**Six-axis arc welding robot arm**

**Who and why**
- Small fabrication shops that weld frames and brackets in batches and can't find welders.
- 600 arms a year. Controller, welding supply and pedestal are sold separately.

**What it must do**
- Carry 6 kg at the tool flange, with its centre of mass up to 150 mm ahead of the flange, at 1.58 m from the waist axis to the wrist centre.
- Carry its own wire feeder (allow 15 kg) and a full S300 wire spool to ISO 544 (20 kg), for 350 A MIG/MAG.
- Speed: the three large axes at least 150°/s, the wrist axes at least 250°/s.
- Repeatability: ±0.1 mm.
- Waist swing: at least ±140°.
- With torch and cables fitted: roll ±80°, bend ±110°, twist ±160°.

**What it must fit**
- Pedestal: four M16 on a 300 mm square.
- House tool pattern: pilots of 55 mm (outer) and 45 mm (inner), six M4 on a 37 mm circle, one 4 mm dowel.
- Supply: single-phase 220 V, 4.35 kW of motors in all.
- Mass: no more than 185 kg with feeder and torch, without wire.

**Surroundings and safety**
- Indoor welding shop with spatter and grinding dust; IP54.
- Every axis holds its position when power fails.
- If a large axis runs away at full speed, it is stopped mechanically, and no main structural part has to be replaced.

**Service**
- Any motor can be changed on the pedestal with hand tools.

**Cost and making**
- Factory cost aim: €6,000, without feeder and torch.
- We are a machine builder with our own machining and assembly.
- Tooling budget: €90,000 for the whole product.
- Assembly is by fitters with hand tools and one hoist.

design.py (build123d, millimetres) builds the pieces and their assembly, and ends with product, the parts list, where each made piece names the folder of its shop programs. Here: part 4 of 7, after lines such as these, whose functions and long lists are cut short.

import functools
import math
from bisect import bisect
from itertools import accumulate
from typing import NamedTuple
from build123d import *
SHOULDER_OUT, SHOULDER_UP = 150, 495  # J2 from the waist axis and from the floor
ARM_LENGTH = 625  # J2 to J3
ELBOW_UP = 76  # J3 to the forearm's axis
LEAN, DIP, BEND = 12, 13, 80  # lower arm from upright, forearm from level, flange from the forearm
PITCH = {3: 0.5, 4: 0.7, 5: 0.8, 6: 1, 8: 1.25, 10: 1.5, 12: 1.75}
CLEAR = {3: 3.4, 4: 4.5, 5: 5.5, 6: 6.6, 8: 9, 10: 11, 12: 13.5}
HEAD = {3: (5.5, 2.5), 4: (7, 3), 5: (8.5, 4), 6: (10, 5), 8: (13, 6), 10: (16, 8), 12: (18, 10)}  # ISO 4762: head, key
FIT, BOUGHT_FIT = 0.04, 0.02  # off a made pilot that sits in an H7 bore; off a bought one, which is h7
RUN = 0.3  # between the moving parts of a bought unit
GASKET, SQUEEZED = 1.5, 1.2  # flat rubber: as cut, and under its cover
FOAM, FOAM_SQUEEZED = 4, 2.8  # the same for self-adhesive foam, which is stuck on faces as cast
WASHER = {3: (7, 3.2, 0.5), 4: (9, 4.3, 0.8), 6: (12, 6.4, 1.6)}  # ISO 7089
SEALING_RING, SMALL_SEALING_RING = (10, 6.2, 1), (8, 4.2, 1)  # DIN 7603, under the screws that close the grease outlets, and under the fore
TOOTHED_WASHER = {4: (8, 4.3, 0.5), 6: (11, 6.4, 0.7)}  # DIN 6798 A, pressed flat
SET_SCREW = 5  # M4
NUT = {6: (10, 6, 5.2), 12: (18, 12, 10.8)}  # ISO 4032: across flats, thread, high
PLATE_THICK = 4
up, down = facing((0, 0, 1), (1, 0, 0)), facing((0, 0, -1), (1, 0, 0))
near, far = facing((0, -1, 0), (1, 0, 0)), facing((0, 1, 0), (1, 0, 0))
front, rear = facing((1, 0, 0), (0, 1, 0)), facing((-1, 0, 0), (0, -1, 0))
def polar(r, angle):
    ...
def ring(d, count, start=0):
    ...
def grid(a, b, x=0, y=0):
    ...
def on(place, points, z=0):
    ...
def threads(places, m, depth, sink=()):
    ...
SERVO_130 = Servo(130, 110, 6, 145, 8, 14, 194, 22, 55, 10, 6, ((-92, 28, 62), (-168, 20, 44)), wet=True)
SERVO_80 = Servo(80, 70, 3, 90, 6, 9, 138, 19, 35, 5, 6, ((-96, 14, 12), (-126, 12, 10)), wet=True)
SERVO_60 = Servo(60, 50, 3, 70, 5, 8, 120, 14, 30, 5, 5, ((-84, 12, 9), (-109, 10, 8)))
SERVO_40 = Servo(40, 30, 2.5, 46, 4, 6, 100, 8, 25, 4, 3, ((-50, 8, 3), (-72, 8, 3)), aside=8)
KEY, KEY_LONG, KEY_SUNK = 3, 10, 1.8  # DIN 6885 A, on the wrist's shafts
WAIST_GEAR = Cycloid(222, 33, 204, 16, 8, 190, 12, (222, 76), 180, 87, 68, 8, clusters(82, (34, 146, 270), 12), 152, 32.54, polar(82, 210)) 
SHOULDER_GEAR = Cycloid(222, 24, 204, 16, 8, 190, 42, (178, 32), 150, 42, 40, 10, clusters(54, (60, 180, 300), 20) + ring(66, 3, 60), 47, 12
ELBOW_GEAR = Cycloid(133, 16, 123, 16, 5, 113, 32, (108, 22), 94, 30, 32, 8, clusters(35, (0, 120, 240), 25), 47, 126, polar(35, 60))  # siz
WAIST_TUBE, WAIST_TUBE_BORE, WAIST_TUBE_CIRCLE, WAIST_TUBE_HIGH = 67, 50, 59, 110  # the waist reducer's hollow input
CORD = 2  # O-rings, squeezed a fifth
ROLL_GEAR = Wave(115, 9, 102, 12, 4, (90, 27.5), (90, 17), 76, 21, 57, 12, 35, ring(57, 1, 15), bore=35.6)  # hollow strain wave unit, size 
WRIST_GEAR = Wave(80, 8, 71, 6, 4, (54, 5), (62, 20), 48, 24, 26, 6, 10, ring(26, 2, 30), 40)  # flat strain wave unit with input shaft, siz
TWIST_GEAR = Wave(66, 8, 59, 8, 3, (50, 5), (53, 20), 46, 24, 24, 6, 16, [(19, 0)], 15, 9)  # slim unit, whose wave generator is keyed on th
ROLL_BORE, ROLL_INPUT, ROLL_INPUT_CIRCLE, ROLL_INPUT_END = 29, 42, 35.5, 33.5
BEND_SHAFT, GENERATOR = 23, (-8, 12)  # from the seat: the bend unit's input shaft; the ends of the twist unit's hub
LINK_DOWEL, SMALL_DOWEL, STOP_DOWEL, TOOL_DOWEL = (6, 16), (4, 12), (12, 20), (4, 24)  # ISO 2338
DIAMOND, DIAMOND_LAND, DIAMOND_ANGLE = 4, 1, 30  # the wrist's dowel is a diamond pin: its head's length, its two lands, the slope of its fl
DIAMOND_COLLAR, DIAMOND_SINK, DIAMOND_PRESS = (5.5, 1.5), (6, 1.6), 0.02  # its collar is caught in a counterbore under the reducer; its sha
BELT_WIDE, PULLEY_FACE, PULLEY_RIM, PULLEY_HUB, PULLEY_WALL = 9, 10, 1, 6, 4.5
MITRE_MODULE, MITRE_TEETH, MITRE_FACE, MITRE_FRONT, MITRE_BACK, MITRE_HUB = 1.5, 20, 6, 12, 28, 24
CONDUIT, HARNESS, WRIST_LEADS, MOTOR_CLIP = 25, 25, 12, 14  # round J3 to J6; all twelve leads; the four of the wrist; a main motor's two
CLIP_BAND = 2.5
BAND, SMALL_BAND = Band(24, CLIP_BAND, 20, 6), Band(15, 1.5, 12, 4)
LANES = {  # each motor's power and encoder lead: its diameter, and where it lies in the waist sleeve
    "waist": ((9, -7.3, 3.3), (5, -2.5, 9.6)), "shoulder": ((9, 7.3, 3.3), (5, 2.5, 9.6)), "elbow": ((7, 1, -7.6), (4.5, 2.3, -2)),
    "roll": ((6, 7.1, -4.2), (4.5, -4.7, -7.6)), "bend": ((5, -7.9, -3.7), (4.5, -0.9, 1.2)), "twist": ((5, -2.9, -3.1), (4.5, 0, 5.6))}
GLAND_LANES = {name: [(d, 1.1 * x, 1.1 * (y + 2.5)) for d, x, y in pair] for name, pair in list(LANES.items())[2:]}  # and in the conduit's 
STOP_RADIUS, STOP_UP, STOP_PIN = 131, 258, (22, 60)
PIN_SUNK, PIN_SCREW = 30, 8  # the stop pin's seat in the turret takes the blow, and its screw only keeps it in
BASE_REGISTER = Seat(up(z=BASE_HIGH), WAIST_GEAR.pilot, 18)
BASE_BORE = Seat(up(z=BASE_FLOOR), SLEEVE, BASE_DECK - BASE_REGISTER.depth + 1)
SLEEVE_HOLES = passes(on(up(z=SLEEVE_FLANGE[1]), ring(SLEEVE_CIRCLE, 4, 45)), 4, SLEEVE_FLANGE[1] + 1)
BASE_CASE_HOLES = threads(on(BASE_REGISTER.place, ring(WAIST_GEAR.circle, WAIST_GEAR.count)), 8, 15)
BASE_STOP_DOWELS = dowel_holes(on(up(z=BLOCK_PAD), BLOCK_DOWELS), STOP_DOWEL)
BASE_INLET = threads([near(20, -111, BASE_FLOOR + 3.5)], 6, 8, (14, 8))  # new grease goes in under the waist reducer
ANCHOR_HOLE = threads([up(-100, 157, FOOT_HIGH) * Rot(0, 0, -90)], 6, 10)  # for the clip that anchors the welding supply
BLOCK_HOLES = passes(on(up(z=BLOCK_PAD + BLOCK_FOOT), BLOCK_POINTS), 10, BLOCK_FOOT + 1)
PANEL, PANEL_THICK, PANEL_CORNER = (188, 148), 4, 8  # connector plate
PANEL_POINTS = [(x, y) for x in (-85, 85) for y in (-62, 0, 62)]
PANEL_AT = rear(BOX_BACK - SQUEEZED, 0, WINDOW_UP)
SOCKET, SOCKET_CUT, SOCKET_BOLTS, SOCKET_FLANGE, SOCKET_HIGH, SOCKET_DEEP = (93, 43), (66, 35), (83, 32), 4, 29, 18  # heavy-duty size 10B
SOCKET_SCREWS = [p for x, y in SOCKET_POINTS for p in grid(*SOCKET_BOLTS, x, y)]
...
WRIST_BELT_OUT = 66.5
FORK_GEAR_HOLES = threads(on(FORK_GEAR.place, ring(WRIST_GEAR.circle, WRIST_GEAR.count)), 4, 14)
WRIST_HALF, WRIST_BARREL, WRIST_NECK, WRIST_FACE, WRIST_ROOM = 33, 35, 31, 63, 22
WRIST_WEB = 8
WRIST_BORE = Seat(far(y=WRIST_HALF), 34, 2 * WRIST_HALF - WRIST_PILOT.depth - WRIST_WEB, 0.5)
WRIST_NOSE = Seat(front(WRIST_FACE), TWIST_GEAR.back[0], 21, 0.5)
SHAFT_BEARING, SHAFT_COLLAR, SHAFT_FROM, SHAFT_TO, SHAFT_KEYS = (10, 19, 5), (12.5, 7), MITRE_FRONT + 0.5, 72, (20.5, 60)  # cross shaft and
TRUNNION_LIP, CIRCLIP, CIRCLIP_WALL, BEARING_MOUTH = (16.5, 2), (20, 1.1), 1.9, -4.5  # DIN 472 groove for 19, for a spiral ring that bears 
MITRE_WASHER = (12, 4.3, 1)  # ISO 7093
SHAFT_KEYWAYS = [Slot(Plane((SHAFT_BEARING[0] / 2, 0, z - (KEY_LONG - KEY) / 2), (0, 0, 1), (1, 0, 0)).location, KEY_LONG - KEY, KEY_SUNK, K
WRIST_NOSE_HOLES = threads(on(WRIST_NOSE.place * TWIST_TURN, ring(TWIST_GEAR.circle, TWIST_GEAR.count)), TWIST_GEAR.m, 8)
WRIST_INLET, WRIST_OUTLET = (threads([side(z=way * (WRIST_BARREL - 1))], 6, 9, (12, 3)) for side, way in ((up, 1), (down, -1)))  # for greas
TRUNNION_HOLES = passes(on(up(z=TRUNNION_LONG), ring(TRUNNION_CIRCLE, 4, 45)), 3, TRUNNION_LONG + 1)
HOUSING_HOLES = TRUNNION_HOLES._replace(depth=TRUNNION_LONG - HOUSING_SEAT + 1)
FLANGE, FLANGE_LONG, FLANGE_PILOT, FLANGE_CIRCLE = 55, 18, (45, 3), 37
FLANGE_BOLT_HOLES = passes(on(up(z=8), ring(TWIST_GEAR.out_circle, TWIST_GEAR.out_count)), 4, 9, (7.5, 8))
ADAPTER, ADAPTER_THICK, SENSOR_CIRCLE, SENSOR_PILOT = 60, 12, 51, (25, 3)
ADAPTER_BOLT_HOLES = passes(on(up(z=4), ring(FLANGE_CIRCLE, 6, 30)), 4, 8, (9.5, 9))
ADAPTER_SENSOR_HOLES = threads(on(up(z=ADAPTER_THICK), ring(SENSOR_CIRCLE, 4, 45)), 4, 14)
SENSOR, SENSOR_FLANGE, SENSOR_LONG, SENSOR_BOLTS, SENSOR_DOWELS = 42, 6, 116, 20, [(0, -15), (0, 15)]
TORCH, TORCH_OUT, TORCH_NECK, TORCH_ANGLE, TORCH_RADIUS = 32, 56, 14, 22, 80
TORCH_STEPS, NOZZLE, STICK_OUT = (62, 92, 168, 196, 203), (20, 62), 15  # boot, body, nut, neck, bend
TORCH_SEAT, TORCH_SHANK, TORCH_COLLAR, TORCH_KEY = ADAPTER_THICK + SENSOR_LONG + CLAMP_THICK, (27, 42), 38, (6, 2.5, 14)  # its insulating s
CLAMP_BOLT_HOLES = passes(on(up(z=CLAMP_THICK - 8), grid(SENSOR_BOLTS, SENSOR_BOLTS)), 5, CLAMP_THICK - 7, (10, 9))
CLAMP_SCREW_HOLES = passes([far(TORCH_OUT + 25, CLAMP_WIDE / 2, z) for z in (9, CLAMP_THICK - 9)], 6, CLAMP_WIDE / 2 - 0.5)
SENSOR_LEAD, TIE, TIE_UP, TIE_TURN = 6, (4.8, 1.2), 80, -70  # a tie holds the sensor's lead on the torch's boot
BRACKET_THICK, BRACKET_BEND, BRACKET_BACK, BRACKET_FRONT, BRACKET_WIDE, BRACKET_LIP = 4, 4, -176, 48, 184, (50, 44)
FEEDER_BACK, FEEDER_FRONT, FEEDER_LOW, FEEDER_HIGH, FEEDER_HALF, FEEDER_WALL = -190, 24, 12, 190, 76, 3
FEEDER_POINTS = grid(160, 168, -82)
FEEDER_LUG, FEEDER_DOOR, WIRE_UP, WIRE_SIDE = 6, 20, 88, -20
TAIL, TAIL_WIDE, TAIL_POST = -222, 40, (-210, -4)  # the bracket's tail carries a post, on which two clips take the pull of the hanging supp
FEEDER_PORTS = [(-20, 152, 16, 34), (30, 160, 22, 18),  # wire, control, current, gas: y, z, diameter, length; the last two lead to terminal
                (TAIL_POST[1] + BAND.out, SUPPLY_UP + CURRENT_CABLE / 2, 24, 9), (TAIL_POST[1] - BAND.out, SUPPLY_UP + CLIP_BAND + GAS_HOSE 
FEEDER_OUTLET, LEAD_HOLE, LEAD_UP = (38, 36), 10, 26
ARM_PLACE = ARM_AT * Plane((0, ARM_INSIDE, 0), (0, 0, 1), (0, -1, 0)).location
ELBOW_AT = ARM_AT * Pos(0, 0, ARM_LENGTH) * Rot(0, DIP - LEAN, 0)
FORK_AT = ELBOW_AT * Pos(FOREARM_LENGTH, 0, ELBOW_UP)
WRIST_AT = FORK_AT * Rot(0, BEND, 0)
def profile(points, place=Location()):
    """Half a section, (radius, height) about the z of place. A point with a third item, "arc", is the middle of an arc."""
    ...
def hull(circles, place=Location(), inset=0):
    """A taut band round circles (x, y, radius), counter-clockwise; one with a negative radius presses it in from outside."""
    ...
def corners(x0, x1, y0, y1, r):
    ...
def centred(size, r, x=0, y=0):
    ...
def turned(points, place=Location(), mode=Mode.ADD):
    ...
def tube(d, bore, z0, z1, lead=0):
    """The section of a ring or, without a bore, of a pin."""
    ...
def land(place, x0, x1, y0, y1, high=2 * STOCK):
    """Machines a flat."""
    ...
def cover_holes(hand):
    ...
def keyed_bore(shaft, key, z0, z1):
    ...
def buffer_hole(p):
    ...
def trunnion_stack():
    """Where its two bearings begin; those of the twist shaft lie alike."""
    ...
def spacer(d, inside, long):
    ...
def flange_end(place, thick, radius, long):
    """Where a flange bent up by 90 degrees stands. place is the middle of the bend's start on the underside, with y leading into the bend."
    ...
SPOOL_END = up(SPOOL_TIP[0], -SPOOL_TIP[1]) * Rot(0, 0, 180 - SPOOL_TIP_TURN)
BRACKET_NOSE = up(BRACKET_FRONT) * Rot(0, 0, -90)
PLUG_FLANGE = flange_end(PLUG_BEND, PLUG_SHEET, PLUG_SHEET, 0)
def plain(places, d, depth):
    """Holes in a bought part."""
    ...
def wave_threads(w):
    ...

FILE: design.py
def make_mitre_gear():
    """Straight teeth that point at the origin; the hub lies along z, with its keyway along x."""
    r = MITRE_MODULE * MITRE_TEETH / 2
    toe, step = 1 - MITRE_FACE / (r * 2**0.5), 360 / MITRE_TEETH
    flank = [(-1.25, 0.97), (0, 0.73), (0.5, 0.53), (1, 0.28)]  # height over the pitch cone and half thickness, in modules
    heel = lambda high: (r + high * MITRE_MODULE * 0.5**0.5, r - high * MITRE_MODULE * 0.5**0.5)
    spots = [Vector(heel(high)[0], way * half * MITRE_MODULE, heel(high)[1]) for way, rows in ((-1, [(-1.7, 0.97), *flank]), (1, [*flank[::-1], (-1.7, 0.97)])) for high, half in rows]
    tooth = Solid.make_loft([Wire.make_polygon([spot * scale for spot in spots]) for scale in (toe, 1)], ruled=True)
    root = heel(-1.25)
    with BuildPart() as gear:
        turned([(0, MITRE_FRONT), (MITRE_WASHER[0] / 2 + 1, MITRE_FRONT), (root[0] * toe, root[1] * toe + 0.01), (root[0] + 0.1, root[1] + 0.1), (MITRE_HUB / 2, root[1] + 2), (MITRE_HUB / 2, MITRE_BACK), (0, MITRE_BACK)])
        add([tooth.rotate(Axis.Z, k * step) for k in range(MITRE_TEETH)])
        keyed_bore(SHAFT_BEARING[0], KEY, MITRE_FRONT, MITRE_BACK)
    return gear.part


def make_bearing_ring(size, outer):
    d, od, wide = size
    r = d / 2 + 0.16 * (od - d)
    with BuildPart() as race:
        turned(tube(od, 2 * r + 0.5, 0, wide, 0.3) if outer else tube(2 * r, d, 0, wide))
        if size == FORK_BEARING:
            play = RUN * outer
            turned(tube(2 * (r + 2 + play), 2 * r - 1, wide / 2 - 1.5 - play, wide / 2 + 1.5 + play), mode=Mode.SUBTRACT if outer else Mode.ADD)
    return race.part


def make_circlip():
    """Two flat turns and no lugs; the gap lies between the coil's ends."""
    with BuildPart() as clip:
        turned(tube(CIRCLIP[0], CIRCLIP[0] - 2 * CIRCLIP_WALL, -1, 0))
        land(up(z=-0.5), 0, CIRCLIP[0], -2, 2)
    return clip.part


def make_shaft_seal(d, od, wide):
    """Its sprung lip faces +z, its dust lip the other way."""
    r, out, skin = d / 2, od / 2, (od - d) / 8.5
    with BuildPart() as seal:
        turned([(out - 0.3, 0), (out, 0.5), (out, wide), (out - skin, wide), (out - skin, skin), (r + 1.2 * skin, skin), (r + 1.3 * skin, 0.94 * wide), (r + 0.9 * skin, 0.94 * wide), (r, 0.72 * wide),
                (r + 0.7 * skin, 0.3 * wide), (r, 0.06 * wide), (r, 0)])
    return seal.part


def make_o_ring(middle):
    with BuildPart() as o_ring:
        Torus(middle / 2, CORD / 2)
    return o_ring.part


# ---------------------------------------------------------------- bought: fasteners and fittings
@functools.cache
def make_screw(m, long):
    d, key = HEAD[m]
    with BuildPart() as screw:
        turned([(0, -long), (m / 2 - 0.4, -long), (m / 2, 0.4 - long), (m / 2, 0), (d / 2, 0), (d / 2, 0.9 * m), (d / 2 - 0.1 * m, m), (0, m)])
        with BuildSketch(Plane.XY.offset(m)):
            RegularPolygon(key / 2, 6, major_radius=False)
        extrude(amount=-0.55 * m, mode=Mode.SUBTRACT)
    return screw.part


def make_dowel(d, long):
    with BuildPart() as dowel:
        turned(tube(d, 0, 0, long, 0.1 * d))
    return dowel.part


def make_diamond_pin():
    """Its round shank lies under z = 0. Four flats leave its head two lands, so that it holds along y and has room along x."""
    (d, long), (collar, thick) = SMALL_DOWEL, DIAMOND_COLLAR
    r = (d - BOUGHT_FIT) / 2
    with BuildPart() as pin:
        turned(tube(d + DIAMOND_PRESS, 0, -long / 2, thick, 0.1 * d))
        turned(tube(collar, 0, 0, thick))
        turned(tube(2 * r, 0, 0, thick + DIAMOND, 0.1 * d))
        for turn in (Rot(0, 0, 0), Rot(0, 0, 180)):
            for side in (-1, 1):
                land(turn * Pos(DIAMOND_LAND / 2, side * math.sqrt(r**2 - DIAMOND_LAND**2 / 4)) * Rot(0, 0, side * DIAMOND_ANGLE) * front(), -d, d, thick, thick + DIAMOND)
    return pin.part


def make_key():
    with BuildPart() as key:
        with BuildSketch():
            SlotOverall(KEY_LONG, KEY)
        extrude(amount=KEY)
    return key.part


def make_set_screw():
    with BuildPart() as screw:
        turned(tube(4, 0, -SET_SCREW, 0, 0.5))
        with BuildSketch():
            RegularPolygon(1, 6, major_radius=False)
        extrude(amount=-2, mode=Mode.SUBTRACT)
    return screw.part


def make_hexagon(flats, m, high):
    """A nut or a standoff."""
    with BuildPart() as nut:
        with BuildSketch():
            RegularPolygon(flats / 2, 6, major_radius=False)
            Circle(m / 2, mode=Mode.SUBTRACT)
        extrude(amount=high)
    return nut.part


def make_washer(size):
    return spacer(*size)


def make_lock_nut():
    with BuildPart() as nut:
        add(make_hexagon(*NUT[6]))
        turned([(3, NUT[6][2]), (4.7, NUT[6][2]), (4, 7), (3, 7)])
    return nut.part


def make_star_knob():
    d, high, hub, collar = KNOB
    with BuildPart() as knob:
        with BuildSketch(Plane.XY.offset(high / 2)) as star:
            Circle(d / 2)
            with PolarLocations(0.56 * d, 7):
                Circle(0.15 * d, mode=Mode.SUBTRACT)
            fillet(star.vertices(), 0.06 * d)
        extrude(amount=high / 2)
        fillet(knob.faces().sort_by(Axis.Z)[-1].edges(), 1.5)
        turned(tube(hub, 0, collar, high / 2))
        turned(tube(9, 0, 0, hub + 1), mode=Mode.SUBTRACT)
    return knob.part


def make_knob_stud():
    _, _, hub, collar = KNOB
    with BuildPart() as insert:
        turned([(0, -KNOB_STUD), (3.3, -KNOB_STUD), (4, 0.7 - KNOB_STUD), (4, 0), (hub / 2, 0), (hub / 2, collar), (4.5, collar), (4.5, hub + 1), (0, hub + 1)])
    return insert.part


def make_spool_hub():
    """It turns on the spindle, drives the spool by its pin, and insulates the live wire from the robot."""
    (d, long, bearing), (flange, thick), (out, pin, high) = SPOOL_HUB, SPOOL_FLANGE, SPOOL_PIN
    room = LINING[0] / 2 + 1
    with BuildPart() as hub:
        turned([(SPINDLE[0] / 2, 0), (flange / 2, 0), (flange / 2, thick), (d / 2, thick), (d / 2, long - 1), (d / 2 - 1, long), (room, long), (room, bearing), (SPINDLE[0] / 2, bearing)])
        turned(tube(pin, 0, thick - 1, thick + high, 1), up(out))
    return hub.part


def make_spool_nut():
    d, high = SPOOL_NUT
    with BuildPart() as nut:
        turned(tube(d, SPOOL_HUB[0], 0, high, 1.5))
        plain(on(up(z=high), ring(d + 8, 8)), 18, high - 4)
    return nut.part


def make_cell_case():
    (d, long), (wide, overall, high), (y, bush) = CELL, CELL_CASE, CELL_LEAD
    with BuildPart() as case:
        extrude(hull(centred((wide, overall), 5)), high)
        extrude(hull([(x, y, 6) for x, y in CELL_EARS]), CELL_EAR)
        turned(tube(bush - 0.4, 3, -PANEL_THICK - 0.5, 1), up(0, y))
        land(up(z=high - d - 0.2), -d / 2 - 0.1, d / 2 + 0.1, -long / 2, long / 2, high)
        plain(on(up(z=CELL_EAR), CELL_EARS), CLEAR[4], CELL_EAR)
        plain(on(up(z=high), CELL_LID_POINTS), 3, 8)
    return case.part


def make_cell_lid():
    with BuildPart() as lid:
        extrude(hull(centred(CELL_CASE[:2], 5)), CELL_LID)
        chamfer(lid.faces().sort_by(Axis.Z)[-1].edges(), 1)
        plain(on(up(z=CELL_LID), CELL_LID_POINTS), CLEAR[3], CELL_LID)
    return lid.part


def make_cell():
    d, long = CELL
    with BuildPart() as cell:
        turned(tube(d, 0, -long / 2, long / 2 - 1.5, 0.5))
        turned(tube(7, 0, 0, long / 2))
    return cell.part


def make_sight_plug():
    r, head = ELBOW_SIGHT_HOLE.d / 2, ELBOW_SIGHT_HOLE.sink[0] / 2 - 0.5
    with BuildPart() as plug:
        turned([(0, -6), (r - 0.6, -6), (r + 0.2, -4), (r + 0.2, 0), (head, 0), (head, 1.5), (head - 1.5, 3), (0, 3)])
    return plug.part


def make_buffer(b):
    with BuildPart() as buffer:
        turned([(0, -b.stud), (b.m / 2, -b.stud), (b.m / 2, 0), (b.d / 2, 0), (b.d / 2, b.high - 2), (b.d / 2 - 2, b.high), (0, b.high)])
    return buffer.part


def make_grease_nipple():
    with BuildPart() as nipple:
        turned([(0, -5.5), (3, -5.5), (3, 3), (2.45, 4.4), (2.45, 5.8), (3.25, 6.8), (3.25, 7.9), (1.6, 10.5), (0, 10.5)])
        with BuildSketch():
            RegularPolygon(3.5, 6, major_radius=False)
        extrude(amount=3)
    return nipple.part


def make_socket():
    """A bulkhead housing with its insert and locking lever."""
    long, wide = SOCKET[0] - 20, SOCKET[1]
    with BuildPart() as socket:
        extrude(hull(centred(SOCKET, 4)), SOCKET_FLANGE)
        extrude(hull(centred((long, wide), 5)), SOCKET_HIGH)
        extrude(hull(centred((long - 6, wide - 6), 3), up(z=SOCKET_HIGH)), -10, mode=Mode.SUBTRACT)
        extrude(hull(centred((SOCKET_CUT[0] - 2, SOCKET_CUT[1] - 2), 2)), -SOCKET_DEEP)
        with Locations((0, 0, SOCKET_HIGH - 10)):
            with GridLocations(9, 9, 6, 3):
                Hole(1.5, 6)
        with Locations((0, wide / 2 + 2, SOCKET_HIGH - 9), (0, -wide / 2 - 2, SOCKET_HIGH - 9)):
            Box(long - 24, 4, 8)
        plain(on(up(z=SOCKET_FLANGE), grid(*SOCKET_BOLTS)), CLEAR[4], SOCKET_FLANGE)
    return socket.part


def make_earth_lug(m):
    with BuildPart() as lug:
        extrude(hull([(0, 0, m), (14, 0, 2)]), 1)
        turned(tube(4, 0, 8, 16), front(z=2))
        plain([up(z=1)], WASHER[m][1], 1)
    return lug.part


def make_conduit_gland():
    """The conduit's end turns in its barrel."""
    (d, long), (thread, _, deep), (flats, high) = GLAND, GLAND_THREAD, GLAND_NUT
    with BuildPart() as gland:
        add(make_hexagon(flats, GLAND_INSERT[0], high))
        turned(tube(thread, GLAND_INSERT[0], -deep, 1, 0.8))
        turned(tube(d, GLAND_INSERT[0], 1, long, 1.5))
        turned(tube(d + 1, d - 2, high + 3, high + 4.5), mode=Mode.SUBTRACT)
    return gland.part


def make_gland_insert():  # it grips and seals the eight leads
    d, long = GLAND_INSERT
    with BuildPart() as insert:
        turned(tube(d, 0, -long, 0))
        for lead, x, y in sum(GLAND_LANES.values(), []):
            plain([up(x, y)], lead, long)
    return insert.part


def make_cable_seal():
    """Slit to its two holes, and grooved for the window cap's wall."""
    high = CAP_HIGH - CAP_BACK
    with BuildPart() as seal:
        Box(CAP_WALL + 2 * SEAL_LIP, CAP_SLOT + 2 * SEAL_LIP, high, align=(Align.CENTER, Align.CENTER, Align.MIN))
        for way in (-1, 1):
            land(up(0, way * (CAP_SLOT + SEAL_PRESS + SEAL_LIP) / 2), -CAP_WALL / 2, CAP_WALL / 2, -SEAL_LIP / 2, SEAL_LIP / 2, high)
        for (d, _, _), rise in zip(LANES["waist"], SEAL_HOLES):
            plain([front(CAP_WALL, -rise, CLIP_BAND + MOTOR_CLIP / 2 - FOAM_SQUEEZED)], d, 2 * CAP_WALL)
    return seal.part


def make_lead_socket(wide):
    """Its collar lies on the panel's front, and two barbs catch behind it."""
    barb = [(PLUG_HIGH / 2 - 0.5, PLUG_SHEET), ((PLUG_HIGH + PLUG_PLAY) / 2 + 0.4, PLUG_SHEET), (PLUG_HIGH / 2 - 0.5, PLUG_MOUTH - 1)]
    with BuildPart() as socket:
        extrude(hull(centred((PLUG_HIGH, wide), 0.8), up(z=PLUG_ENDS[0])), PLUG_MOUTH - PLUG_ENDS[0])
        extrude(hull(centred((PLUG_HIGH + 3, wide + 2), 1)), -1.5)
        extrude([profile(barb, Rot(0, 0, turn)) for turn in (0, 180)], 2, both=True)
        extrude(hull(centred((PLUG_HIGH - 2, wide - 2), 0.5)), PLUG_MOUTH, mode=Mode.SUBTRACT)
    return socket.part


def make_lead_plug(wide):
    with BuildPart() as plug:
        extrude(hull(centred((PLUG_HIGH - 3, wide - 3), 0.5)), PLUG_MOUTH)
        extrude(hull(centred((PLUG_HIGH, wide), 0.8), up(z=PLUG_MOUTH)), PLUG_ENDS[1] - PLUG_MOUTH)
        extrude(hull(centred((3, 4), 0.5, PLUG_HIGH / 2), up(z=PLUG_MOUTH)), 7)  # latch
    return plug.part


def make_lead_tie():
    (wide, thick), boot = TIE, boot_radius(TIE_UP + TIE[0] / 2)
    held = [(0, 0, boot), (boot + SENSOR_LEAD / 2, 0, SENSOR_LEAD / 2)]
    with BuildPart() as tie:
        extrude(hull(held, inset=-thick), wide / 2, both=True)
        with Locations((0, -boot - 3)):
            Box(6, 5, wide + 2)
        extrude(hull(held), wide, both=True, mode=Mode.SUBTRACT)
    return tie.part


def make_conduit_bush():
    r, inside, half = ARM_PORT / 2 + 0.6, CONDUIT / 2 + 0.2, BUSH_LONG / 2
    with BuildPart() as bush:
        turned([(inside + 2.5, -half), (r - 1.5, -half), (r, 3 - half), (r, half - 3), (r - 1.5, half), (inside + 2.5, half), (inside, 0, "arc")])
    return bush.part


def make_lead_grommet():
    r = LEAD_HOLE / 2
    with BuildPart() as grommet:
        turned([(3.2, -2), (r + 2, -2), (r + 2, 0), (r, 0), (r, BRACKET_THICK), (r + 0.7, BRACKET_THICK), (r - 0.5, BRACKET_THICK + 2.5), (3.2, BRACKET_THICK + 2.5)])
    return grommet.part


FITTING_KNEE, FITTING_TURN = 16, 45
FITTING_END = Pos(0, 0, FITTING_KNEE) * Rot(0, FITTING_TURN, 0) * Pos(0, 0, 22.5)


def make_conduit_fitting():
    """A split elbow that closes round the end of the arm's conduit; the leads run through it unbroken."""
    with BuildPart() as fitting:
        extrude(hull(centred([side + 10 for side in FITTING_BOLTS], 5)), 5)
        turned(tube(36, 0, 2, FITTING_KNEE))
        with Locations((0, 0, FITTING_KNEE)):
            Sphere(17.9)
        turned(tube(CONDUIT + 8, 0, -22, 0, 1), FITTING_END)
        turned(tube(FITTING_BORE, 0, -16, 0))
        turned(tube(FITTING_BORE - 3, 0, -16, 20), mode=Mode.SUBTRACT)
        turned(tube(FITTING_BORE - 2, 0, -24, 0), FITTING_END, Mode.SUBTRACT)
        plain(on(up(z=5), grid(*FITTING_BOLTS)), CLEAR[4], 5)
    return fitting.part


def clip_eye(d, band=BAND):
    return up(-max(band.out, d / 2 + 2 * band.m), 0, d / 2 + band.thick)


def make_p_clip(d, band=BAND):
    eye, half = clip_eye(d, band), band.wide / 2
    with BuildPart() as clip:
        turned(tube(d + 2 * band.thick, d, -half, half), eye * far())
        extrude(hull(corners(eye.position.X, 1.5 * band.m, -half, half, 2)), band.thick)
        plain([up(z=band.thick)], CLEAR[band.m], band.thick)
    return clip.part


def make_conduit_coupling():
    shank = EYELET[1]
    with BuildPart() as coupling:
        turned([(1.5, shank - COUPLING_STUD), (shank / 2, shank - COUPLING_STUD), (shank / 2, -COUPLING_STUD), (6, -COUPLING_STUD), (6, 0), (10, 0), (10, 6), (7, 6), (7, 20), (5, 24), (1.5, 24)])
    return coupling.part


def make_eyelet():
    """A trumpet that leads the wire into the coupling, from any layer and either flange of the spool."""
    d, shank, flare = EYELET
    middle, end = ((1.5 + flare + x, z) for x, z in (polar(flare, 210), polar(flare, 240)))
    with BuildPart() as eyelet:
        turned([(1.5, shank), (1.5, 0), (*middle, "arc"), end, (d / 2, end[1]), (d / 2, 0), (shank / 2, 0), (shank / 2, shank)])
    return eyelet.part


def make_line_plug(d, long):
    with BuildPart() as plug:
        turned([(0, 0), (0.4 * d, 0), (d / 2, 0.3 * long), (d / 2, 0.7 * long), (0.2 * d, 0.7 * long), (0.2 * d, long), (0, long)])
    return plug.part


# ---------------------------------------------------------------- bought: collision sensor, torch and wire feeder
SENSOR_THREADS = threads(on(up(z=SENSOR_LONG), grid(SENSOR_BOLTS, SENSOR_BOLTS)), 5, 12)
SENSOR_BELLOWS = (22, 36)


def make_sensor_body():
    with BuildPart() as sensor:
        turned(tube(ADAPTER, 0, 0, SENSOR_FLANGE, 0.5))
        turned(tube(SENSOR, 0, 1, SENSOR_LONG, 1))
        turned(tube(SENSOR_PILOT[0] - BOUGHT_FIT, 0, 0.5 - SENSOR_PILOT[1], 1, 0.5))
        turned(tube(SENSOR, SENSOR - 8, *SENSOR_BELLOWS), mode=Mode.SUBTRACT)
        turned(tube(SENSOR, SENSOR - 2, 84, 87), mode=Mode.SUBTRACT)
        plain(on(up(z=SENSOR_FLANGE), ring(SENSOR_CIRCLE, 4, 45)), CLEAR[4], SENSOR_FLANGE)
        plain(SENSOR_THREADS.places, 5, SENSOR_THREADS.depth)
        plain(on(down(), TWIST_GEAR.dowels), TOOL_DOWEL[0], SENSOR_FLANGE - 2)
        plain(on(up(z=SENSOR_LONG), SENSOR_DOWELS), SMALL_DOWEL[0], SMALL_DOWEL[1] / 2)
    return sensor.part


def make_sensor_bellows():
    z0, z1 = SENSOR_BELLOWS
    with BuildPart() as bellows:
        turned([(SENSOR / 2 - 4, z1), (SENSOR / 2 - 4, z0), *[(SENSOR / 2 - 2 * (k % 2), z0 + (z1 - z0) * k / 6) for k in range(7)]])
    return bellows.part


def torch_tip():
    """The end of the neck's bend, and the length from there to the wire's tip on the flange's axis."""
    bent = Pos(-TORCH_RADIUS, 0, TORCH_STEPS[4]) * Rot(0, -TORCH_ANGLE, 0) * Pos(TORCH_RADIUS, 0, 0)
    return bent, (TORCH_OUT + bent.position.X) / math.sin(math.radians(TORCH_ANGLE))


def make_torch_body():
    with BuildPart() as torch:
        turned(tube(TORCH, 4, TORCH_STEPS[1], TORCH_SEAT - TORCH_SHANK[1], 0.5))
        turned(tube(TORCH_SHANK[0], 4, *TORCH_STEPS[1:3]))
    return torch.part


def make_torch_shank():
    (inside, long), (wide, high, key) = TORCH_SHANK, TORCH_KEY
    with BuildPart() as shank:
        with Locations((-TORCH / 2 - high, 0, TORCH_SEAT)):
            Box(high + 1, wide - BOUGHT_FIT, key, align=(Align.MIN, Align.CENTER, Align.MAX))
        turned(tube(TORCH, inside, TORCH_SEAT - long, TORCH_SEAT))
        turned(tube(TORCH_COLLAR, inside, TORCH_SEAT, TORCH_STEPS[2]))
    return shank.part


def boot_radius(z):
    return 14 + 1.5 * (z - TORCH_STEPS[0]) / (TORCH_STEPS[1] - TORCH_STEPS[0])


def make_torch_boots():
    boot, start, nut, neck, _ = TORCH_STEPS
    with BuildPart() as boots:
        turned([(2, boot), (boot_radius(boot), boot), (boot_radius(start), start), (2, start)])
        turned([(2, nut), (19, nut), (19, neck - 10), (11, neck), (2, neck)])
    return boots.part


def make_torch_neck():
    bent, long = torch_tip()
    with BuildPart() as neck:
        turned(tube(TORCH_NECK, 4, *TORCH_STEPS[3:]))
        revolve(Face(Wire.make_circle(TORCH_NECK / 2), [Wire.make_circle(2)]).moved(Pos(0, 0, TORCH_STEPS[4])), Axis((-TORCH_RADIUS, 0, TORCH_STEPS[4]), (0, -1, 0)), TORCH_ANGLE)
        tip = long - STICK_OUT
        turned([(2, 0), (TORCH_NECK / 2, 0), (TORCH_NECK / 2, tip - 30), (4, tip - 28), (3, tip), (0.6, tip), (0.6, long), (0, long), (0, tip - 28), (2, tip - 28)], bent)  # contact tip and wire
    return neck.part


def make_torch_nozzle():
    bent, long = torch_tip()
    r, tip = NOZZLE[0] / 2, long - STICK_OUT
    with BuildPart() as nozzle:
        turned([(TORCH_NECK / 2, tip - NOZZLE[1]), (r, tip - NOZZLE[1]), (r, tip - 18), (r - 2, tip), (TORCH_NECK / 2, tip)], bent)
    return nozzle.part


def feeder_side():
    x0, x1, z0, z1 = FEEDER_BACK, FEEDER_FRONT, FEEDER_LOW, FEEDER_HIGH
    return [(x0 + 10, z0 + 10, 10), (x1 - 18, z0 + 10, 10), (x1 - 6, z1 - 24, 10), (x1 - 34, z1 - 10, 10), (x0 + 62, z1 + 2, 12), (x0 + 12, z1 - 16, 12)]


def feeder_ports():
    """The ends of the wire inlet, control plug, current stud, gas inlet and torch connector."""
    return [rear(FEEDER_BACK - long, y, z) for y, z, d, long in FEEDER_PORTS] + [front(FEEDER_FRONT + FEEDER_OUTLET[1], WIRE_SIDE, WIRE_UP)]


def make_wire_feeder():
    door, seam = near(y=-FEEDER_HALF), near(y=FEEDER_DOOR - FEEDER_HALF)
    with BuildPart() as feeder:
        extrude(hull(feeder_side(), near(y=FEEDER_HALF)), 2 * FEEDER_HALF)
        fillet([edge for k in (0, -1) for edge in feeder.faces().sort_by(Axis.Y)[k].edges()], 8)
        extrude(hull(feeder_side(), seam, -1) - hull(feeder_side(), seam, 1.2), 1.5, mode=Mode.SUBTRACT)  # the door's seam
        extrude(hull(corners(FEEDER_BACK + 22, FEEDER_FRONT - 34, 84, FEEDER_HIGH - 30, 10), door), -1.5, mode=Mode.SUBTRACT)  # sunk panel
        extrude(hull(corners(FEEDER_BACK + 22, FEEDER_FRONT - 60, 26, 38, 4), door), -2.5, mode=Mode.SUBTRACT)  # finger groove
        extrude(hull(centred((34, 14), 3, -72, 64), door), 4)  # latch
        for end, (d, long) in zip(feeder_ports(), [port[2:] for port in FEEDER_PORTS] + [(FEEDER_OUTLET[0], FEEDER_OUTLET[1] + 4)]):
            turned([(0, -long - 2), (d / 2 + 3, -long - 2), (d / 2 + 3, 6 - long), (d / 2, 6 - long), (d / 2, -2), (d / 2 - 2, 0), (0, 0)], end)
        extrude(hull(feeder_side(), near(y=FEEDER_HALF - 2 * FEEDER_WALL), FEEDER_WALL), 2 * FEEDER_HALF - 4 * FEEDER_WALL, mode=Mode.SUBTRACT)
        for way in (-1, 1):  # rails with the two lugs
            extrude(hull(corners(BRACKET_BACK + 2, 10, way * 49 - 6, way * 49 + 6, 3), up(z=BRACKET_THICK)), FEEDER_LOW - BRACKET_THICK + 1)
            extrude(hull(corners(BRACKET_BACK + 2, 10, way * 72 - 19, way * 72 + 19, 5), up(z=BRACKET_THICK)), FEEDER_LUG)
        plain(on(up(z=BRACKET_THICK + FEEDER_LUG), FEEDER_POINTS), CLEAR[6], FEEDER_LUG)
        for k in range(6):  # vents by the motor
            land(far(-150 + 14 * k, FEEDER_HALF - 8, 150), -2, 2, -15, 15, 9)
        extrude(hull(corners(-140, 0, FEEDER_LOW + 1, 150, 6), near(y=WIRE_SIDE + 18)), 8)  # drive plate
        for x, z in grid(50, 31, -68, WIRE_UP):  # four rolls
            turned(tube(30, 0, -1, 16, 1), near(x, WIRE_SIDE + 10, z))
        for x in (-93, -43):  # pressure arms
            extrude(hull([(x, WIRE_UP + 40, 6), (x + (x + 68), WIRE_UP + 32, 6)], near(y=WIRE_SIDE + 10)), 14)
        turned(tube(76, 0, -3, 66, 3), far(-68, WIRE_SIDE + 18, WIRE_UP - 14))  # gear motor with encoder
        y, z = FEEDER_PORTS[3][:2]
        extrude(hull(centred((22, 22), 2), front(FEEDER_BACK + 1, y, z)), 38)  # gas valve and its coil
        turned(tube(20, 0, 10, 40, 1), up(FEEDER_BACK + 24, y, z))
    return feeder.part


# ---------------------------------------------------------------- where the units stand
WAIST_AT = BASE_REGISTER.place
WHEEL_AT = WAIST_AT * Pos(0, 0, WAIST_TUBE_HIGH)
WAIST_MOTOR = TURRET_MOTOR.place * Rot(0, 180, 0)
PINION_AT = TURRET_MOTOR.place * Pos(0, 0, -SERVO_130.shoulder - PINION_LONG) * Rot(0, 0, 90)
SHOULDER_MOTOR_AT = near(SHOULDER_OUT, SHOULDER_MOTOR, SHOULDER_UP) * Rot(0, 0, -90)
SHOULDER_INPUT = TURRET_SHOULDER.place * Rot(0, 0, -90)
SHOULDER_CARRIER = ARM_PLACE * Pos(0, 0, ARM_PILOTS[0].depth - SHOULDER_GEAR.out_high)
ELBOW_CARRIER = ARM_PLACE * Pos(ARM_LENGTH, 0, ARM_PILOTS[1].depth - ELBOW_GEAR.out_high)
ELBOW_CASE = ELBOW_AT * ELBOW_SHOULDER.place
ELBOW_INPUT = ELBOW_CASE * Rot(0, 0, 90)
ELBOW_MOTOR_AT = ELBOW_AT * near(y=ELBOW_MOTOR) * Rot(0, 0, 90)
ROLL_AT = ELBOW_AT * ELBOW_ROLL.place
ROLL_PLATE_AT = ELBOW_AT * front(ROLL_PLATE_SEAT - ROLL_PLATE_THICK, 0, ELBOW_UP + ROLL_CENTRES)
ROLL_MOTOR = ROLL_PLATE_AT * Rot(0, 0, -90)
ROLL_BELT_PLACE = ROLL_MOTOR * Pos(0, 0, ROLL_BELT_AT - ROLL_PLATE_SEAT + ROLL_PLATE_THICK)
ROLL_PULLEY_AT = ROLL_AT * Pos(0, 0, -ROLL_INPUT_END) * Rot(0, 180, 0)
HUB_TO_BELT = PULLEY_HUB + PULLEY_RIM + PULLEY_FACE / 2
BEND_AT = FORK_AT * far(y=-FORK_HALF - WRIST_GEAR.flange)
BEND_OUTPUT = WRIST_AT * far(y=-FORK_HALF - WRIST_GEAR.flange)

BEND_PLATE, TWIST_PLATE = FORK_AT * BEND_MOTOR_AT, FORK_AT * TWIST_MOTOR_AT
BEND_MOTOR, TWIST_MOTOR = BEND_PLATE * Rot(0, 0, 180), TWIST_PLATE * Rot(0, 0, 180)
BEND_SLOPE, TWIST_SLOPE = (math.degrees(math.asin(z / WRIST_CENTRES)) for z in (-BEND_MOTOR_UP, TWIST_MOTOR_UP))
BEND_BELT, TWIST_BELT = (plate * Pos(0, 0, WRIST_BELT_OUT - FORK_HALF) * Rot(0, 0, slope) for plate, slope in ((BEND_PLATE, BEND_SLOPE), (TWIST_PLATE, TWIST_SLOPE)))
ROLL_SMALL, BEND_SMALL, TWIST_SMALL = (belt * Pos(0, 0, -HUB_TO_BELT) for belt in (ROLL_BELT_PLACE, BEND_BELT, TWIST_BELT))
BEND_LARGE = BEND_BELT * Pos(WRIST_CENTRES, 0, HUB_TO_BELT) * Rot(180, 0, 0)
TWIST_LARGE = TWIST_BELT * Pos(WRIST_CENTRES, 0, -HUB_TO_BELT)
CROSS_AT = FORK_AT * far() * Rot(0, 0, TWIST_SLOPE)
TRUNNION_AT = WRIST_AT * WRIST_BORE.place
TWIST_AT = WRIST_AT * WRIST_NOSE.place
MITRE_STEP = 360 / MITRE_TEETH
MITRE_AT = WRIST_AT * front() * Rot(0, 0, MITRE_STEP / 2 - (TWIST_SLOPE - BEND) % MITRE_STEP)
HOUSING_AT = WRIST_AT * front(WRIST_HALF)
BEARINGS = [housing * Pos(0, 0, z) for housing in (TRUNNION_AT, HOUSING_AT) for z in trunnion_stack()]
KEYS = [shaft * slot.place * Pos(slot.long / 2, 0, -slot.depth) for shaft in (CROSS_AT, MITRE_AT) for slot in SHAFT_KEYWAYS]
MITRE_ENDS = [shaft * down(z=MITRE_FRONT) for shaft in (CROSS_AT, MITRE_AT)]
GENERATOR_AT = MITRE_AT * Pos(0, 0, WRIST_FACE)
FLANGE_AT = TWIST_AT * Pos(0, 0, TWIST_GEAR.out_high)
ADAPTER_AT = FLANGE_AT * Pos(0, 0, FLANGE_LONG)
SENSOR_AT = ADAPTER_AT * Pos(0, 0, ADAPTER_THICK)
CLAMP_AT = SENSOR_AT * Pos(0, 0, SENSOR_LONG)
TORCH_AT = ADAPTER_AT * Pos(TORCH_OUT, 0, 0)
NEAR_COVER, FAR_COVER = FORK_AT * near(y=-FORK_HALF - SQUEEZED), FORK_AT * far(y=FORK_HALF + SQUEEZED)
HOOD_AT = ELBOW_AT * SLANT_AT
LID_AT = ELBOW_AT * far(y=DRUM_END)
FEEDER = ELBOW_AT * FEEDER_AT
LEAD_AT = FEEDER * flange_end(BRACKET_NOSE, BRACKET_THICK, BRACKET_BEND, LEAD_UP)
SPOOL_AT = far(y=SPOOL_SIDE)
GUIDE_AT = SPOOL_AT * flange_end(SPOOL_END, SPOOL_THICK, SPOOL_BEND, 0) * Pos(*SPOOL_GUIDE) * Rot(180, 0, 0)
SPINDLE_PLACE = far(SPINDLE_AT[0], SPOOL_SIDE + SPOOL_THICK, SPINDLE_AT[1])
SPOOL_HUB_AT = SPINDLE_PLACE * Pos(0, 0, SPINDLE_COLLAR[1] + LINING[2])
BRAKE_AT = SPOOL_HUB_AT * Pos(0, 0, SPOOL_HUB[2] + LINING[2])
SPRING_AT = BRAKE_AT * Pos(0, 0, BRAKE_WASHER)
KNOB_AT = SPRING_AT * Pos(0, 0, SPRING_FITTED + SPRING_WASHER[2])
RING_PLACE = near(RING_AT[0], SPOOL_SIDE, RING_AT[1]) * Rot(0, 0, RING_TURN)
HOSE_RING_PLACE = near(HOSE_RING_AT[0], SPOOL_SIDE, HOSE_RING_AT[1]) * Rot(0, 0, HOSE_RING_TURN)
GLAND_AT = GLAND_PAD * Pos(0, 0, SQUEEZED + PLATE_THICK)
PLUG_BRACKET = ELBOW_AT * PLUG_BRACKET_AT
POWER_PLUGS, ENCODER_PLUGS = (on(PLUG_BRACKET * PLUG_FLANGE, [(x, y) for x in PLUG_ROWS]) for y, _ in PLUG_COLUMNS)
LEAD_CLIPS = [place * Rot(0, 0, turn) for place, turn in ((PLUG_BRACKET * Pos(*PLUG_POINTS[0], PLUG_SHEET), 90), (FORK_AT * CLIP_BOSS * Pos(0, 0, CLIP_POST[2]), -90))]
SUPPLY_POST = FEEDER * up(*TAIL_POST, BRACKET_THICK)
CURRENT_CLIP, HOSE_CLIP = (SUPPLY_POST * up(z=HARNESS_POST + k * CLIP_BAND) * Rot(0, 0, turn) for k, turn in enumerate((-90, 90)))
TIE_AT = TORCH_AT * up(z=TIE_UP) * Rot(0, 0, TIE_TURN)
INLETS = [BASE_INLET.places[0], *(ARM_PLACE * place for place in ARM_GREASE_HOLES.places), WRIST_AT * WRIST_INLET.places[0]]
OUTLETS = [TURRET_GREASE_HOLE.places[0], TURRET_OUTLET.places[0], ELBOW_AT * ELBOW_OUTLET.places[0], WRIST_AT * WRIST_OUTLET.places[0]]
POSTS = [ELBOW_AT * post for post in ELBOW_POSTS]
SHOULDER_BUFFERS = [SHOULDER_POST * Rot(0, 0, turn) * buffer_hole(SHOULDER_STOP).places[0] for turn in (180, 0)]
BOARD_PLACE = PANEL_AT * Pos(BOARD_AT, 0, -STANDOFF) * Rot(0, 180, 0)
CELL_AT = PANEL_AT * Pos(BOARD_AT, 0, PANEL_THICK)
EARTH_AT = PANEL_AT * Pos(*EARTH_POINT, -TOOTHED_WASHER[4][2]) * Rot(180, 0, 0)
STUD_AT = up(*EARTH_STUD, BOX_FLOOR + EARTH_BOSS + NUT[6][2]) * Rot(0, 0, 90)
HARNESS_CLIP = up(*HARNESS_AT, BOX_FLOOR + HARNESS_POST) * Rot(0, 0, -90)
WELD_PLUG, CONTROL_PLUG, SENSOR_PLUG, GAS_PLUG = rear(-440, 170, 20), rear(-460, 250, 14), rear(-450, 128, 10), rear(-430, 210, 9)  # on the floor
GAP_2, GAP_3 = SHOULDER_MOTOR - SHOULDER_SEAT, ELBOW_MOTOR - ELBOW_SEAT


def over(frame, holes, lift=0):
    return [frame * place * Pos(0, 0, lift) for place in holes.places]


def behind(motor, s):
    return on(motor * down(z=-s.flange), ring(s.circle, 4, 45))


def set_screw(hub, shaft):
    return hub * far(0, shaft / 2 + SET_SCREW, PULLEY_HUB / 2)


# Class 12.9, tightened as 8.8 where head or thread is in aluminium. They and the set screws get thread locker, but for the earth screws and those with a lock nut or a sealing ring.
SCREWS = {  # thread, length, the body that carries them, places
    "Sleeve screw": (4, 10, "base", over(BASE_BORE.place, SLEEVE_HOLES)),
    "Waist case screw": (8, 45, "base", over(up(), BASE_CASE_HOLES, WAIST_GEAR.flange)),
    "Stop block screw": (10, 35, "base", BLOCK_HOLES.places),
    "Connector plate screw": (5, 12, "base", on(PANEL_AT, PANEL_POINTS, PANEL_THICK)),
    "Socket screw": (4, 8, "base", on(PANEL_AT, SOCKET_SCREWS, PANEL_THICK + SOCKET_FLANGE)),
    "Standoff screw": (3, 8, "base", on(PANEL_AT, STANDOFF_POINTS, PANEL_THICK)),
    "Board screw": (3, 6, "base", on(BOARD_PLACE, grid(*BOARD_BOLTS), BOARD_THICK)),
    "Cell case screw": (4, 8, "base", on(CELL_AT, CELL_EARS, CELL_EAR)),
    "Cell lid screw": (3, 8, "base", on(CELL_AT, CELL_LID_POINTS, CELL_CASE[2] + CELL_LID)),
    "Earth screw": (4, 6, "base", [EARTH_AT * Pos(0, 0, 1)]),
    "Harness post screw": (6, 20, "base", BASE_FLOOR_HOLE.places),
    "Earth stud screw": (6, 25, "base", over(up(), BASE_EARTH_HOLE, TOOTHED_WASHER[6][2])),
    "Anchor screw": (6, 10, "base", over(up(), ANCHOR_HOLE, CLIP_BAND)),
    "Bottom cover screw": (4, 10, "base", over(up(), BASE_BOTTOM_HOLES, SQUEEZED + BOTTOM_THICK)),
    "Harness clip screw": (6, 20, "base", [HARNESS_CLIP * Pos(0, 0, CLIP_BAND)]),
    "Centre gear screw": (4, 16, "waist input", over(WHEEL_AT, WHEEL_HOLES)),
    "Pinion screw": (6, 20, "waist rotor", [PINION_AT * down(z=-PINION_WASHER[1])]),
    "Turret screw": (8, 70, "turret", TURRET_BOLT_HOLES.places),
    "Waist motor screw": (8, 25, "turret", behind(WAIST_MOTOR, SERVO_130)),
    "Stop pin screw": (PIN_SCREW, 70, "turret", over(up(), TURRET_PIN_HOLE, STOP_PIN[1])),
    "Shoulder case screw": (8, 40, "turret", over(up(), TURRET_CASE_HOLES, SHOULDER_GEAR.flange)),
    "Shoulder motor screw": (8, 25, "turret", behind(SHOULDER_MOTOR_AT, SERVO_130)),
    "Shoulder post screw": (10, 35, "turret", over(up(), TURRET_POST_HOLES, SHOULDER_STOP.foot)),
    "Window cap screw": (4, 16, "turret", on(CAP_AT, CAP_POINTS, CAP_EAR)),
    "Gland plate screw": (4, 12, "turret", on(GLAND_AT, GLAND_POINTS)),
    "Spool arm screw": (8, 20, "turret", over(up(), TURRET_SPOOL_HOLES, SPOOL_THICK)),
    "Spindle screw": (12, 30, "turret", over(SPINDLE_PLACE, SPINDLE_ROOT_HOLE, SPOOL_THICK)),
    "Ring screw": (6, 20, "turret", [place * Pos(0, 0, CLIP_BAND) for place in (RING_PLACE, HOSE_RING_PLACE)]),
    "Motor clip screw": (6, 10, "turret", over(up(), TURRET_CLIP_HOLES, CLIP_BAND)),
    "Waist outlet screw": (6, 8, "turret", [OUTLETS[0] * Pos(0, 0, SEALING_RING[2])]),
    "Shoulder outlet screw": (6, 8, "turret", [OUTLETS[1] * Pos(0, 0, SEALING_RING[2])]),
    "Shoulder input screw": (6, 25, "shoulder rotor", [SHOULDER_MOTOR_AT * Pos(0, 0, SERVO_130.shaft_long + 10)]),
    "Shoulder carrier screw": (10, 45, "lower arm", over(ARM_PLACE, ARM_SHOULDER_HOLES, PLATE_THICK)),
    "Elbow carrier screw": (8, 35, "lower arm", over(ARM_PLACE, ARM_ELBOW_HOLES, PLATE_THICK)),
    "Elbow input screw": (6, 25, "elbow rotor", [ELBOW_MOTOR_AT * Pos(0, 0, SERVO_80.shaft_long + 10)]),
    "Elbow case screw": (5, 25, "elbow", over(ELBOW_AT, ELBOW_CASE_HOLES, ELBOW_GEAR.flange)),
    "Elbow motor screw": (6, 20, "elbow", behind(ELBOW_MOTOR_AT, SERVO_80)),
    "Plug bracket screw": (4, 12, "elbow", [LEAD_CLIPS[0] * Pos(0, 0, SMALL_BAND.thick), PLUG_BRACKET * Pos(*PLUG_POINTS[1], PLUG_SHEET)]),
    "Elbow outlet screw": (6, 8, "elbow", [OUTLETS[2] * Pos(0, 0, SEALING_RING[2])]),
    "Roll case screw": (4, 16, "elbow", over(ELBOW_AT, ELBOW_ROLL_HOLES, ROLL_GEAR.flange)),
    "Roll motor screw": (5, 14, "elbow", behind(ROLL_MOTOR, SERVO_60)),
    "Roll plate screw": (5, 14, "elbow", over(ELBOW_AT, ELBOW_PLATE_HOLES, ROLL_PLATE_THICK)),
    "Elbow cover screw": (4, 12, "elbow", over(HOOD_AT, HOOD_HOLES, SQUEEZED)),
    "Drum cover screw": (4, 14, "elbow", over(LID_AT, LID_HOLES, SQUEEZED)),
    "Conduit fitting screw": (4, 14, "elbow", over(ELBOW_AT, ELBOW_FITTING_HOLES, 5)),
    "Elbow post screw": (10, 30, "elbow", over(ELBOW_AT, ELBOW_POST_HOLES, ELBOW_STOP.foot)),
    "Bracket screw": (6, 14, "elbow", over(ELBOW_AT, ELBOW_BRACKET_HOLES, BRACKET_THICK)),
    "Feeder screw": (6, 20, "elbow", on(FEEDER, FEEDER_POINTS, BRACKET_THICK + FEEDER_LUG + WASHER[6][2])),
    "Supply post screw": (6, 20, "elbow", [SUPPLY_POST * down(z=-BRACKET_THICK)]),
    "Supply clip screw": (6, 20, "elbow", [HOSE_CLIP * Pos(0, 0, CLIP_BAND)]),
    "Roll pulley screw": (3, 22, "roll input", over(ROLL_PULLEY_AT, ROLL_PULLEY_HOLES)),
    "Hub screw": (4, 16, "forearm", over(ROLL_AT, HUB_BOLT_HOLES)),
    "Liner screw": (3, 8, "forearm", over(ROLL_AT, LINER_HOLES, WASHER[3][2])),
    "Forearm screw": (6, 25, "forearm", over(ROLL_AT, HUB_ARM_HOLES, ROOT_FLANGE)),
    "Lead post screw": (4, 20, "forearm", over(FORK_AT, FOREARM_CLIP_HOLE, SMALL_SEALING_RING[2])),
    "Lead clip screw": (4, 8, "forearm", [LEAD_CLIPS[1] * Pos(0, 0, SMALL_BAND.thick)]),
    "Bend case screw": (4, 16, "forearm", over(FORK_AT, FORK_GEAR_HOLES, WRIST_GEAR.flange)),
    "Bend motor screw": (4, 10, "forearm", behind(BEND_MOTOR, SERVO_40)),
    "Twist motor screw": (4, 10, "forearm", behind(TWIST_MOTOR, SERVO_40)),
    "Bend plate screw": (4, 12, "forearm", on(BEND_PLATE, WRIST_PLATE_POINTS, PLATE_THICK)),
    "Twist plate screw": (4, 12, "forearm", on(TWIST_PLATE, WRIST_PLATE_POINTS, PLATE_THICK)),
    "Near cover screw": (4, 30, "forearm", over(NEAR_COVER, cover_holes(1))),
    "Far cover screw": (4, 30, "forearm", over(FAR_COVER, cover_holes(-1))),
    "Wrist body screw": (4, 14, "wrist", over(BEND_OUTPUT, wave_threads(WRIST_GEAR), WRIST_WEB)),
    "Trunnion screw": (3, 25, "wrist", over(TRUNNION_AT, TRUNNION_HOLES)),
    "Housing screw": (3, 14, "wrist", over(HOUSING_AT, HOUSING_HOLES)),
    "Twist case screw": (3, 14, "wrist", over(WRIST_AT, WRIST_NOSE_HOLES, TWIST_GEAR.flange)),
    "Wrist outlet screw": (6, 8, "wrist", [OUTLETS[3] * Pos(0, 0, SEALING_RING[2])]),
    "Cross shaft screw": (4, 10, "cross shaft", [MITRE_ENDS[0] * Pos(0, 0, MITRE_WASHER[2])]),
    "Twist shaft screw": (4, 10, "twist input", [MITRE_ENDS[1] * Pos(0, 0, MITRE_WASHER[2])]),
    "Generator screw": (4, 10, "twist input", [GENERATOR_AT * Pos(0, 0, GENERATOR[1])]),
    "Flange screw": (4, 14, "flange", over(FLANGE_AT, FLANGE_BOLT_HOLES)),
    "Adapter screw": (4, 16, "flange", over(ADAPTER_AT, ADAPTER_BOLT_HOLES, WASHER[4][2])),
    "Sensor screw": (4, 14, "flange", over(ADAPTER_AT, ADAPTER_SENSOR_HOLES, SENSOR_FLANGE)),
    "Clamp mount screw": (5, 35, "flange", over(CLAMP_AT, CLAMP_BOLT_HOLES)),
    "Clamp screw": (6, 40, "flange", over(CLAMP_AT, CLAMP_SCREW_HOLES)),
}
DOWELS = {  # size, the copy that they are pressed into, the body that carries them, their middles
    "Stop block dowel": (STOP_DOWEL, "Base-1", "base", BASE_STOP_DOWELS.places),
    "Waist dowel": (LINK_DOWEL, "Waist reducer carrier-1", "turret", on(WAIST_AT, [WAIST_GEAR.dowel], WAIST_GEAR.out_high)),
    "Shoulder post dowel": (STOP_DOWEL, "Turret-1", "turret", TURRET_POST_DOWEL.places),
    "Shoulder dowel": (LINK_DOWEL, "Shoulder reducer carrier-1", "lower arm", on(SHOULDER_CARRIER, [SHOULDER_GEAR.dowel], SHOULDER_GEAR.out_high)),
    "Elbow dowel": (LINK_DOWEL, "Elbow reducer carrier-1", "lower arm", on(ELBOW_CARRIER, [ELBOW_GEAR.dowel], ELBOW_GEAR.out_high)),
    "Elbow post dowel": (STOP_DOWEL, "Elbow housing-1", "elbow", over(ELBOW_AT, ELBOW_POST_DOWELS)),
    "Hub dowel": (SMALL_DOWEL, "Roll reducer output-1", "forearm", on(ROLL_AT, ROLL_GEAR.dowels, ROLL_GEAR.out_high)),
    "Forearm dowel": (LINK_DOWEL, "Forearm-1", "forearm", over(FORK_AT, FOREARM_DOWEL_HOLE)),
    "Flange dowel": (SMALL_DOWEL, "Twist reducer output-1", "flange", on(FLANGE_AT, TWIST_GEAR.dowels)),
    "Tool dowel": (TOOL_DOWEL, "Sensor adapter-1", "flange", on(ADAPTER_AT, TWIST_GEAR.dowels, ADAPTER_THICK / 4)),
    "Clamp dowel": (SMALL_DOWEL, "Collision sensor-1", "flange", on(CLAMP_AT, SENSOR_DOWELS)),
}


def screws(name):
    m, long, _, places = SCREWS[name]
    return [place * make_screw(m, long) for place in places]


def dowels(name):
    (d, long), _, _, places = DOWELS[name]
    return [place * Pos(0, 0, -long / 2) * make_dowel(d, long) for place in places]


def each(name, count=0):
    return [f"{name}-{k + 1}" for k in range(count or len({**SCREWS, **DOWELS}[name][3]))]


def ones(*names):
    return [name if name[-1].isdigit() and "-" in name else name + "-1" for name in names]


def at(place):
    return [round(v, 3) for v in place.position]


def way(place, local=(0, 0, 1)):
    return [round(v, 6) for v in (place * Pos(*local)).position - place.position]


def tapped_in(holes):
    return [{"male": False, "d": holes.d, "pitch": PITCH[holes.d], "from": at(place), "to": at(place * Pos(0, 0, -holes.depth))} for place in holes.places]


def stud(m, long):
    return [{"male": True, "d": m, "pitch": PITCH[m], "from": [0, 0, 0], "to": [0, 0, -long]}]


def routed(body, frame, radius, *points):
    """A cable's way along straight runs, with a bend of that radius at each corner."""
    spots = [p.position if isinstance(p, Location) else (frame * Pos(*p)).position for p in points]
    runs = [(b - a).normalized() for a, b in zip(spots, spots[1:])]
    through = [(spots[0], runs[0])]
    for corner, before, after in zip(spots[1:], runs, runs[1:]):
        reach = radius * math.tan(math.radians(before.get_angle(after)) / 2)
        through += [(corner - before * reach, before), (corner + after * reach, after)]
    through.append((spots[-1], runs[-1]))
    kept = [p for p, q in zip(through, through[1:]) if (q[0] - p[0]).length > 1] + through[-1:]
    return [[body, [round(v, 2) for v in p], [round(v, 4) for v in d]] for p, d in kept]


def hanging(*stations):
    """A free cable through stations (body, point) or (body, point, direction); between them it curves evenly."""
    spots, through = [s[1].position if isinstance(s[1], Location) else Vector(s[1]) for s in stations], []
    for k, (station, p) in enumerate(zip(stations, spots)):
        before, after = p - spots[max(k - 1, 0)], spots[min(k + 1, len(spots) - 1)] - p
        d = Vector(station[2]) if len(station) > 2 else before.normalized() * after.length + after.normalized() * before.length if before.length and after.length else before + after
        through.append([station[0], [round(v, 2) for v in p], [round(v, 4) for v in d.normalized()]])
    return through


def looped(body, frame, start, end, radius, side):
    """A service loop: one turn to that side, which sets out along x and moves on from start to end."""
    start, drift, ahead, side = Vector(start), Vector(end) - Vector(start), Vector(radius, 0, 0), Vector(side) * radius
    turns = [(k / 8, math.sin(k * math.pi / 4), math.cos(k * math.pi / 4)) for k in range(9)]
    return hanging(*((body, frame * Pos(start + drift * t + ahead * s + side * (1 - c)), way(frame, drift / math.tau + ahead * c + side * s)) for t, s, c in turns))
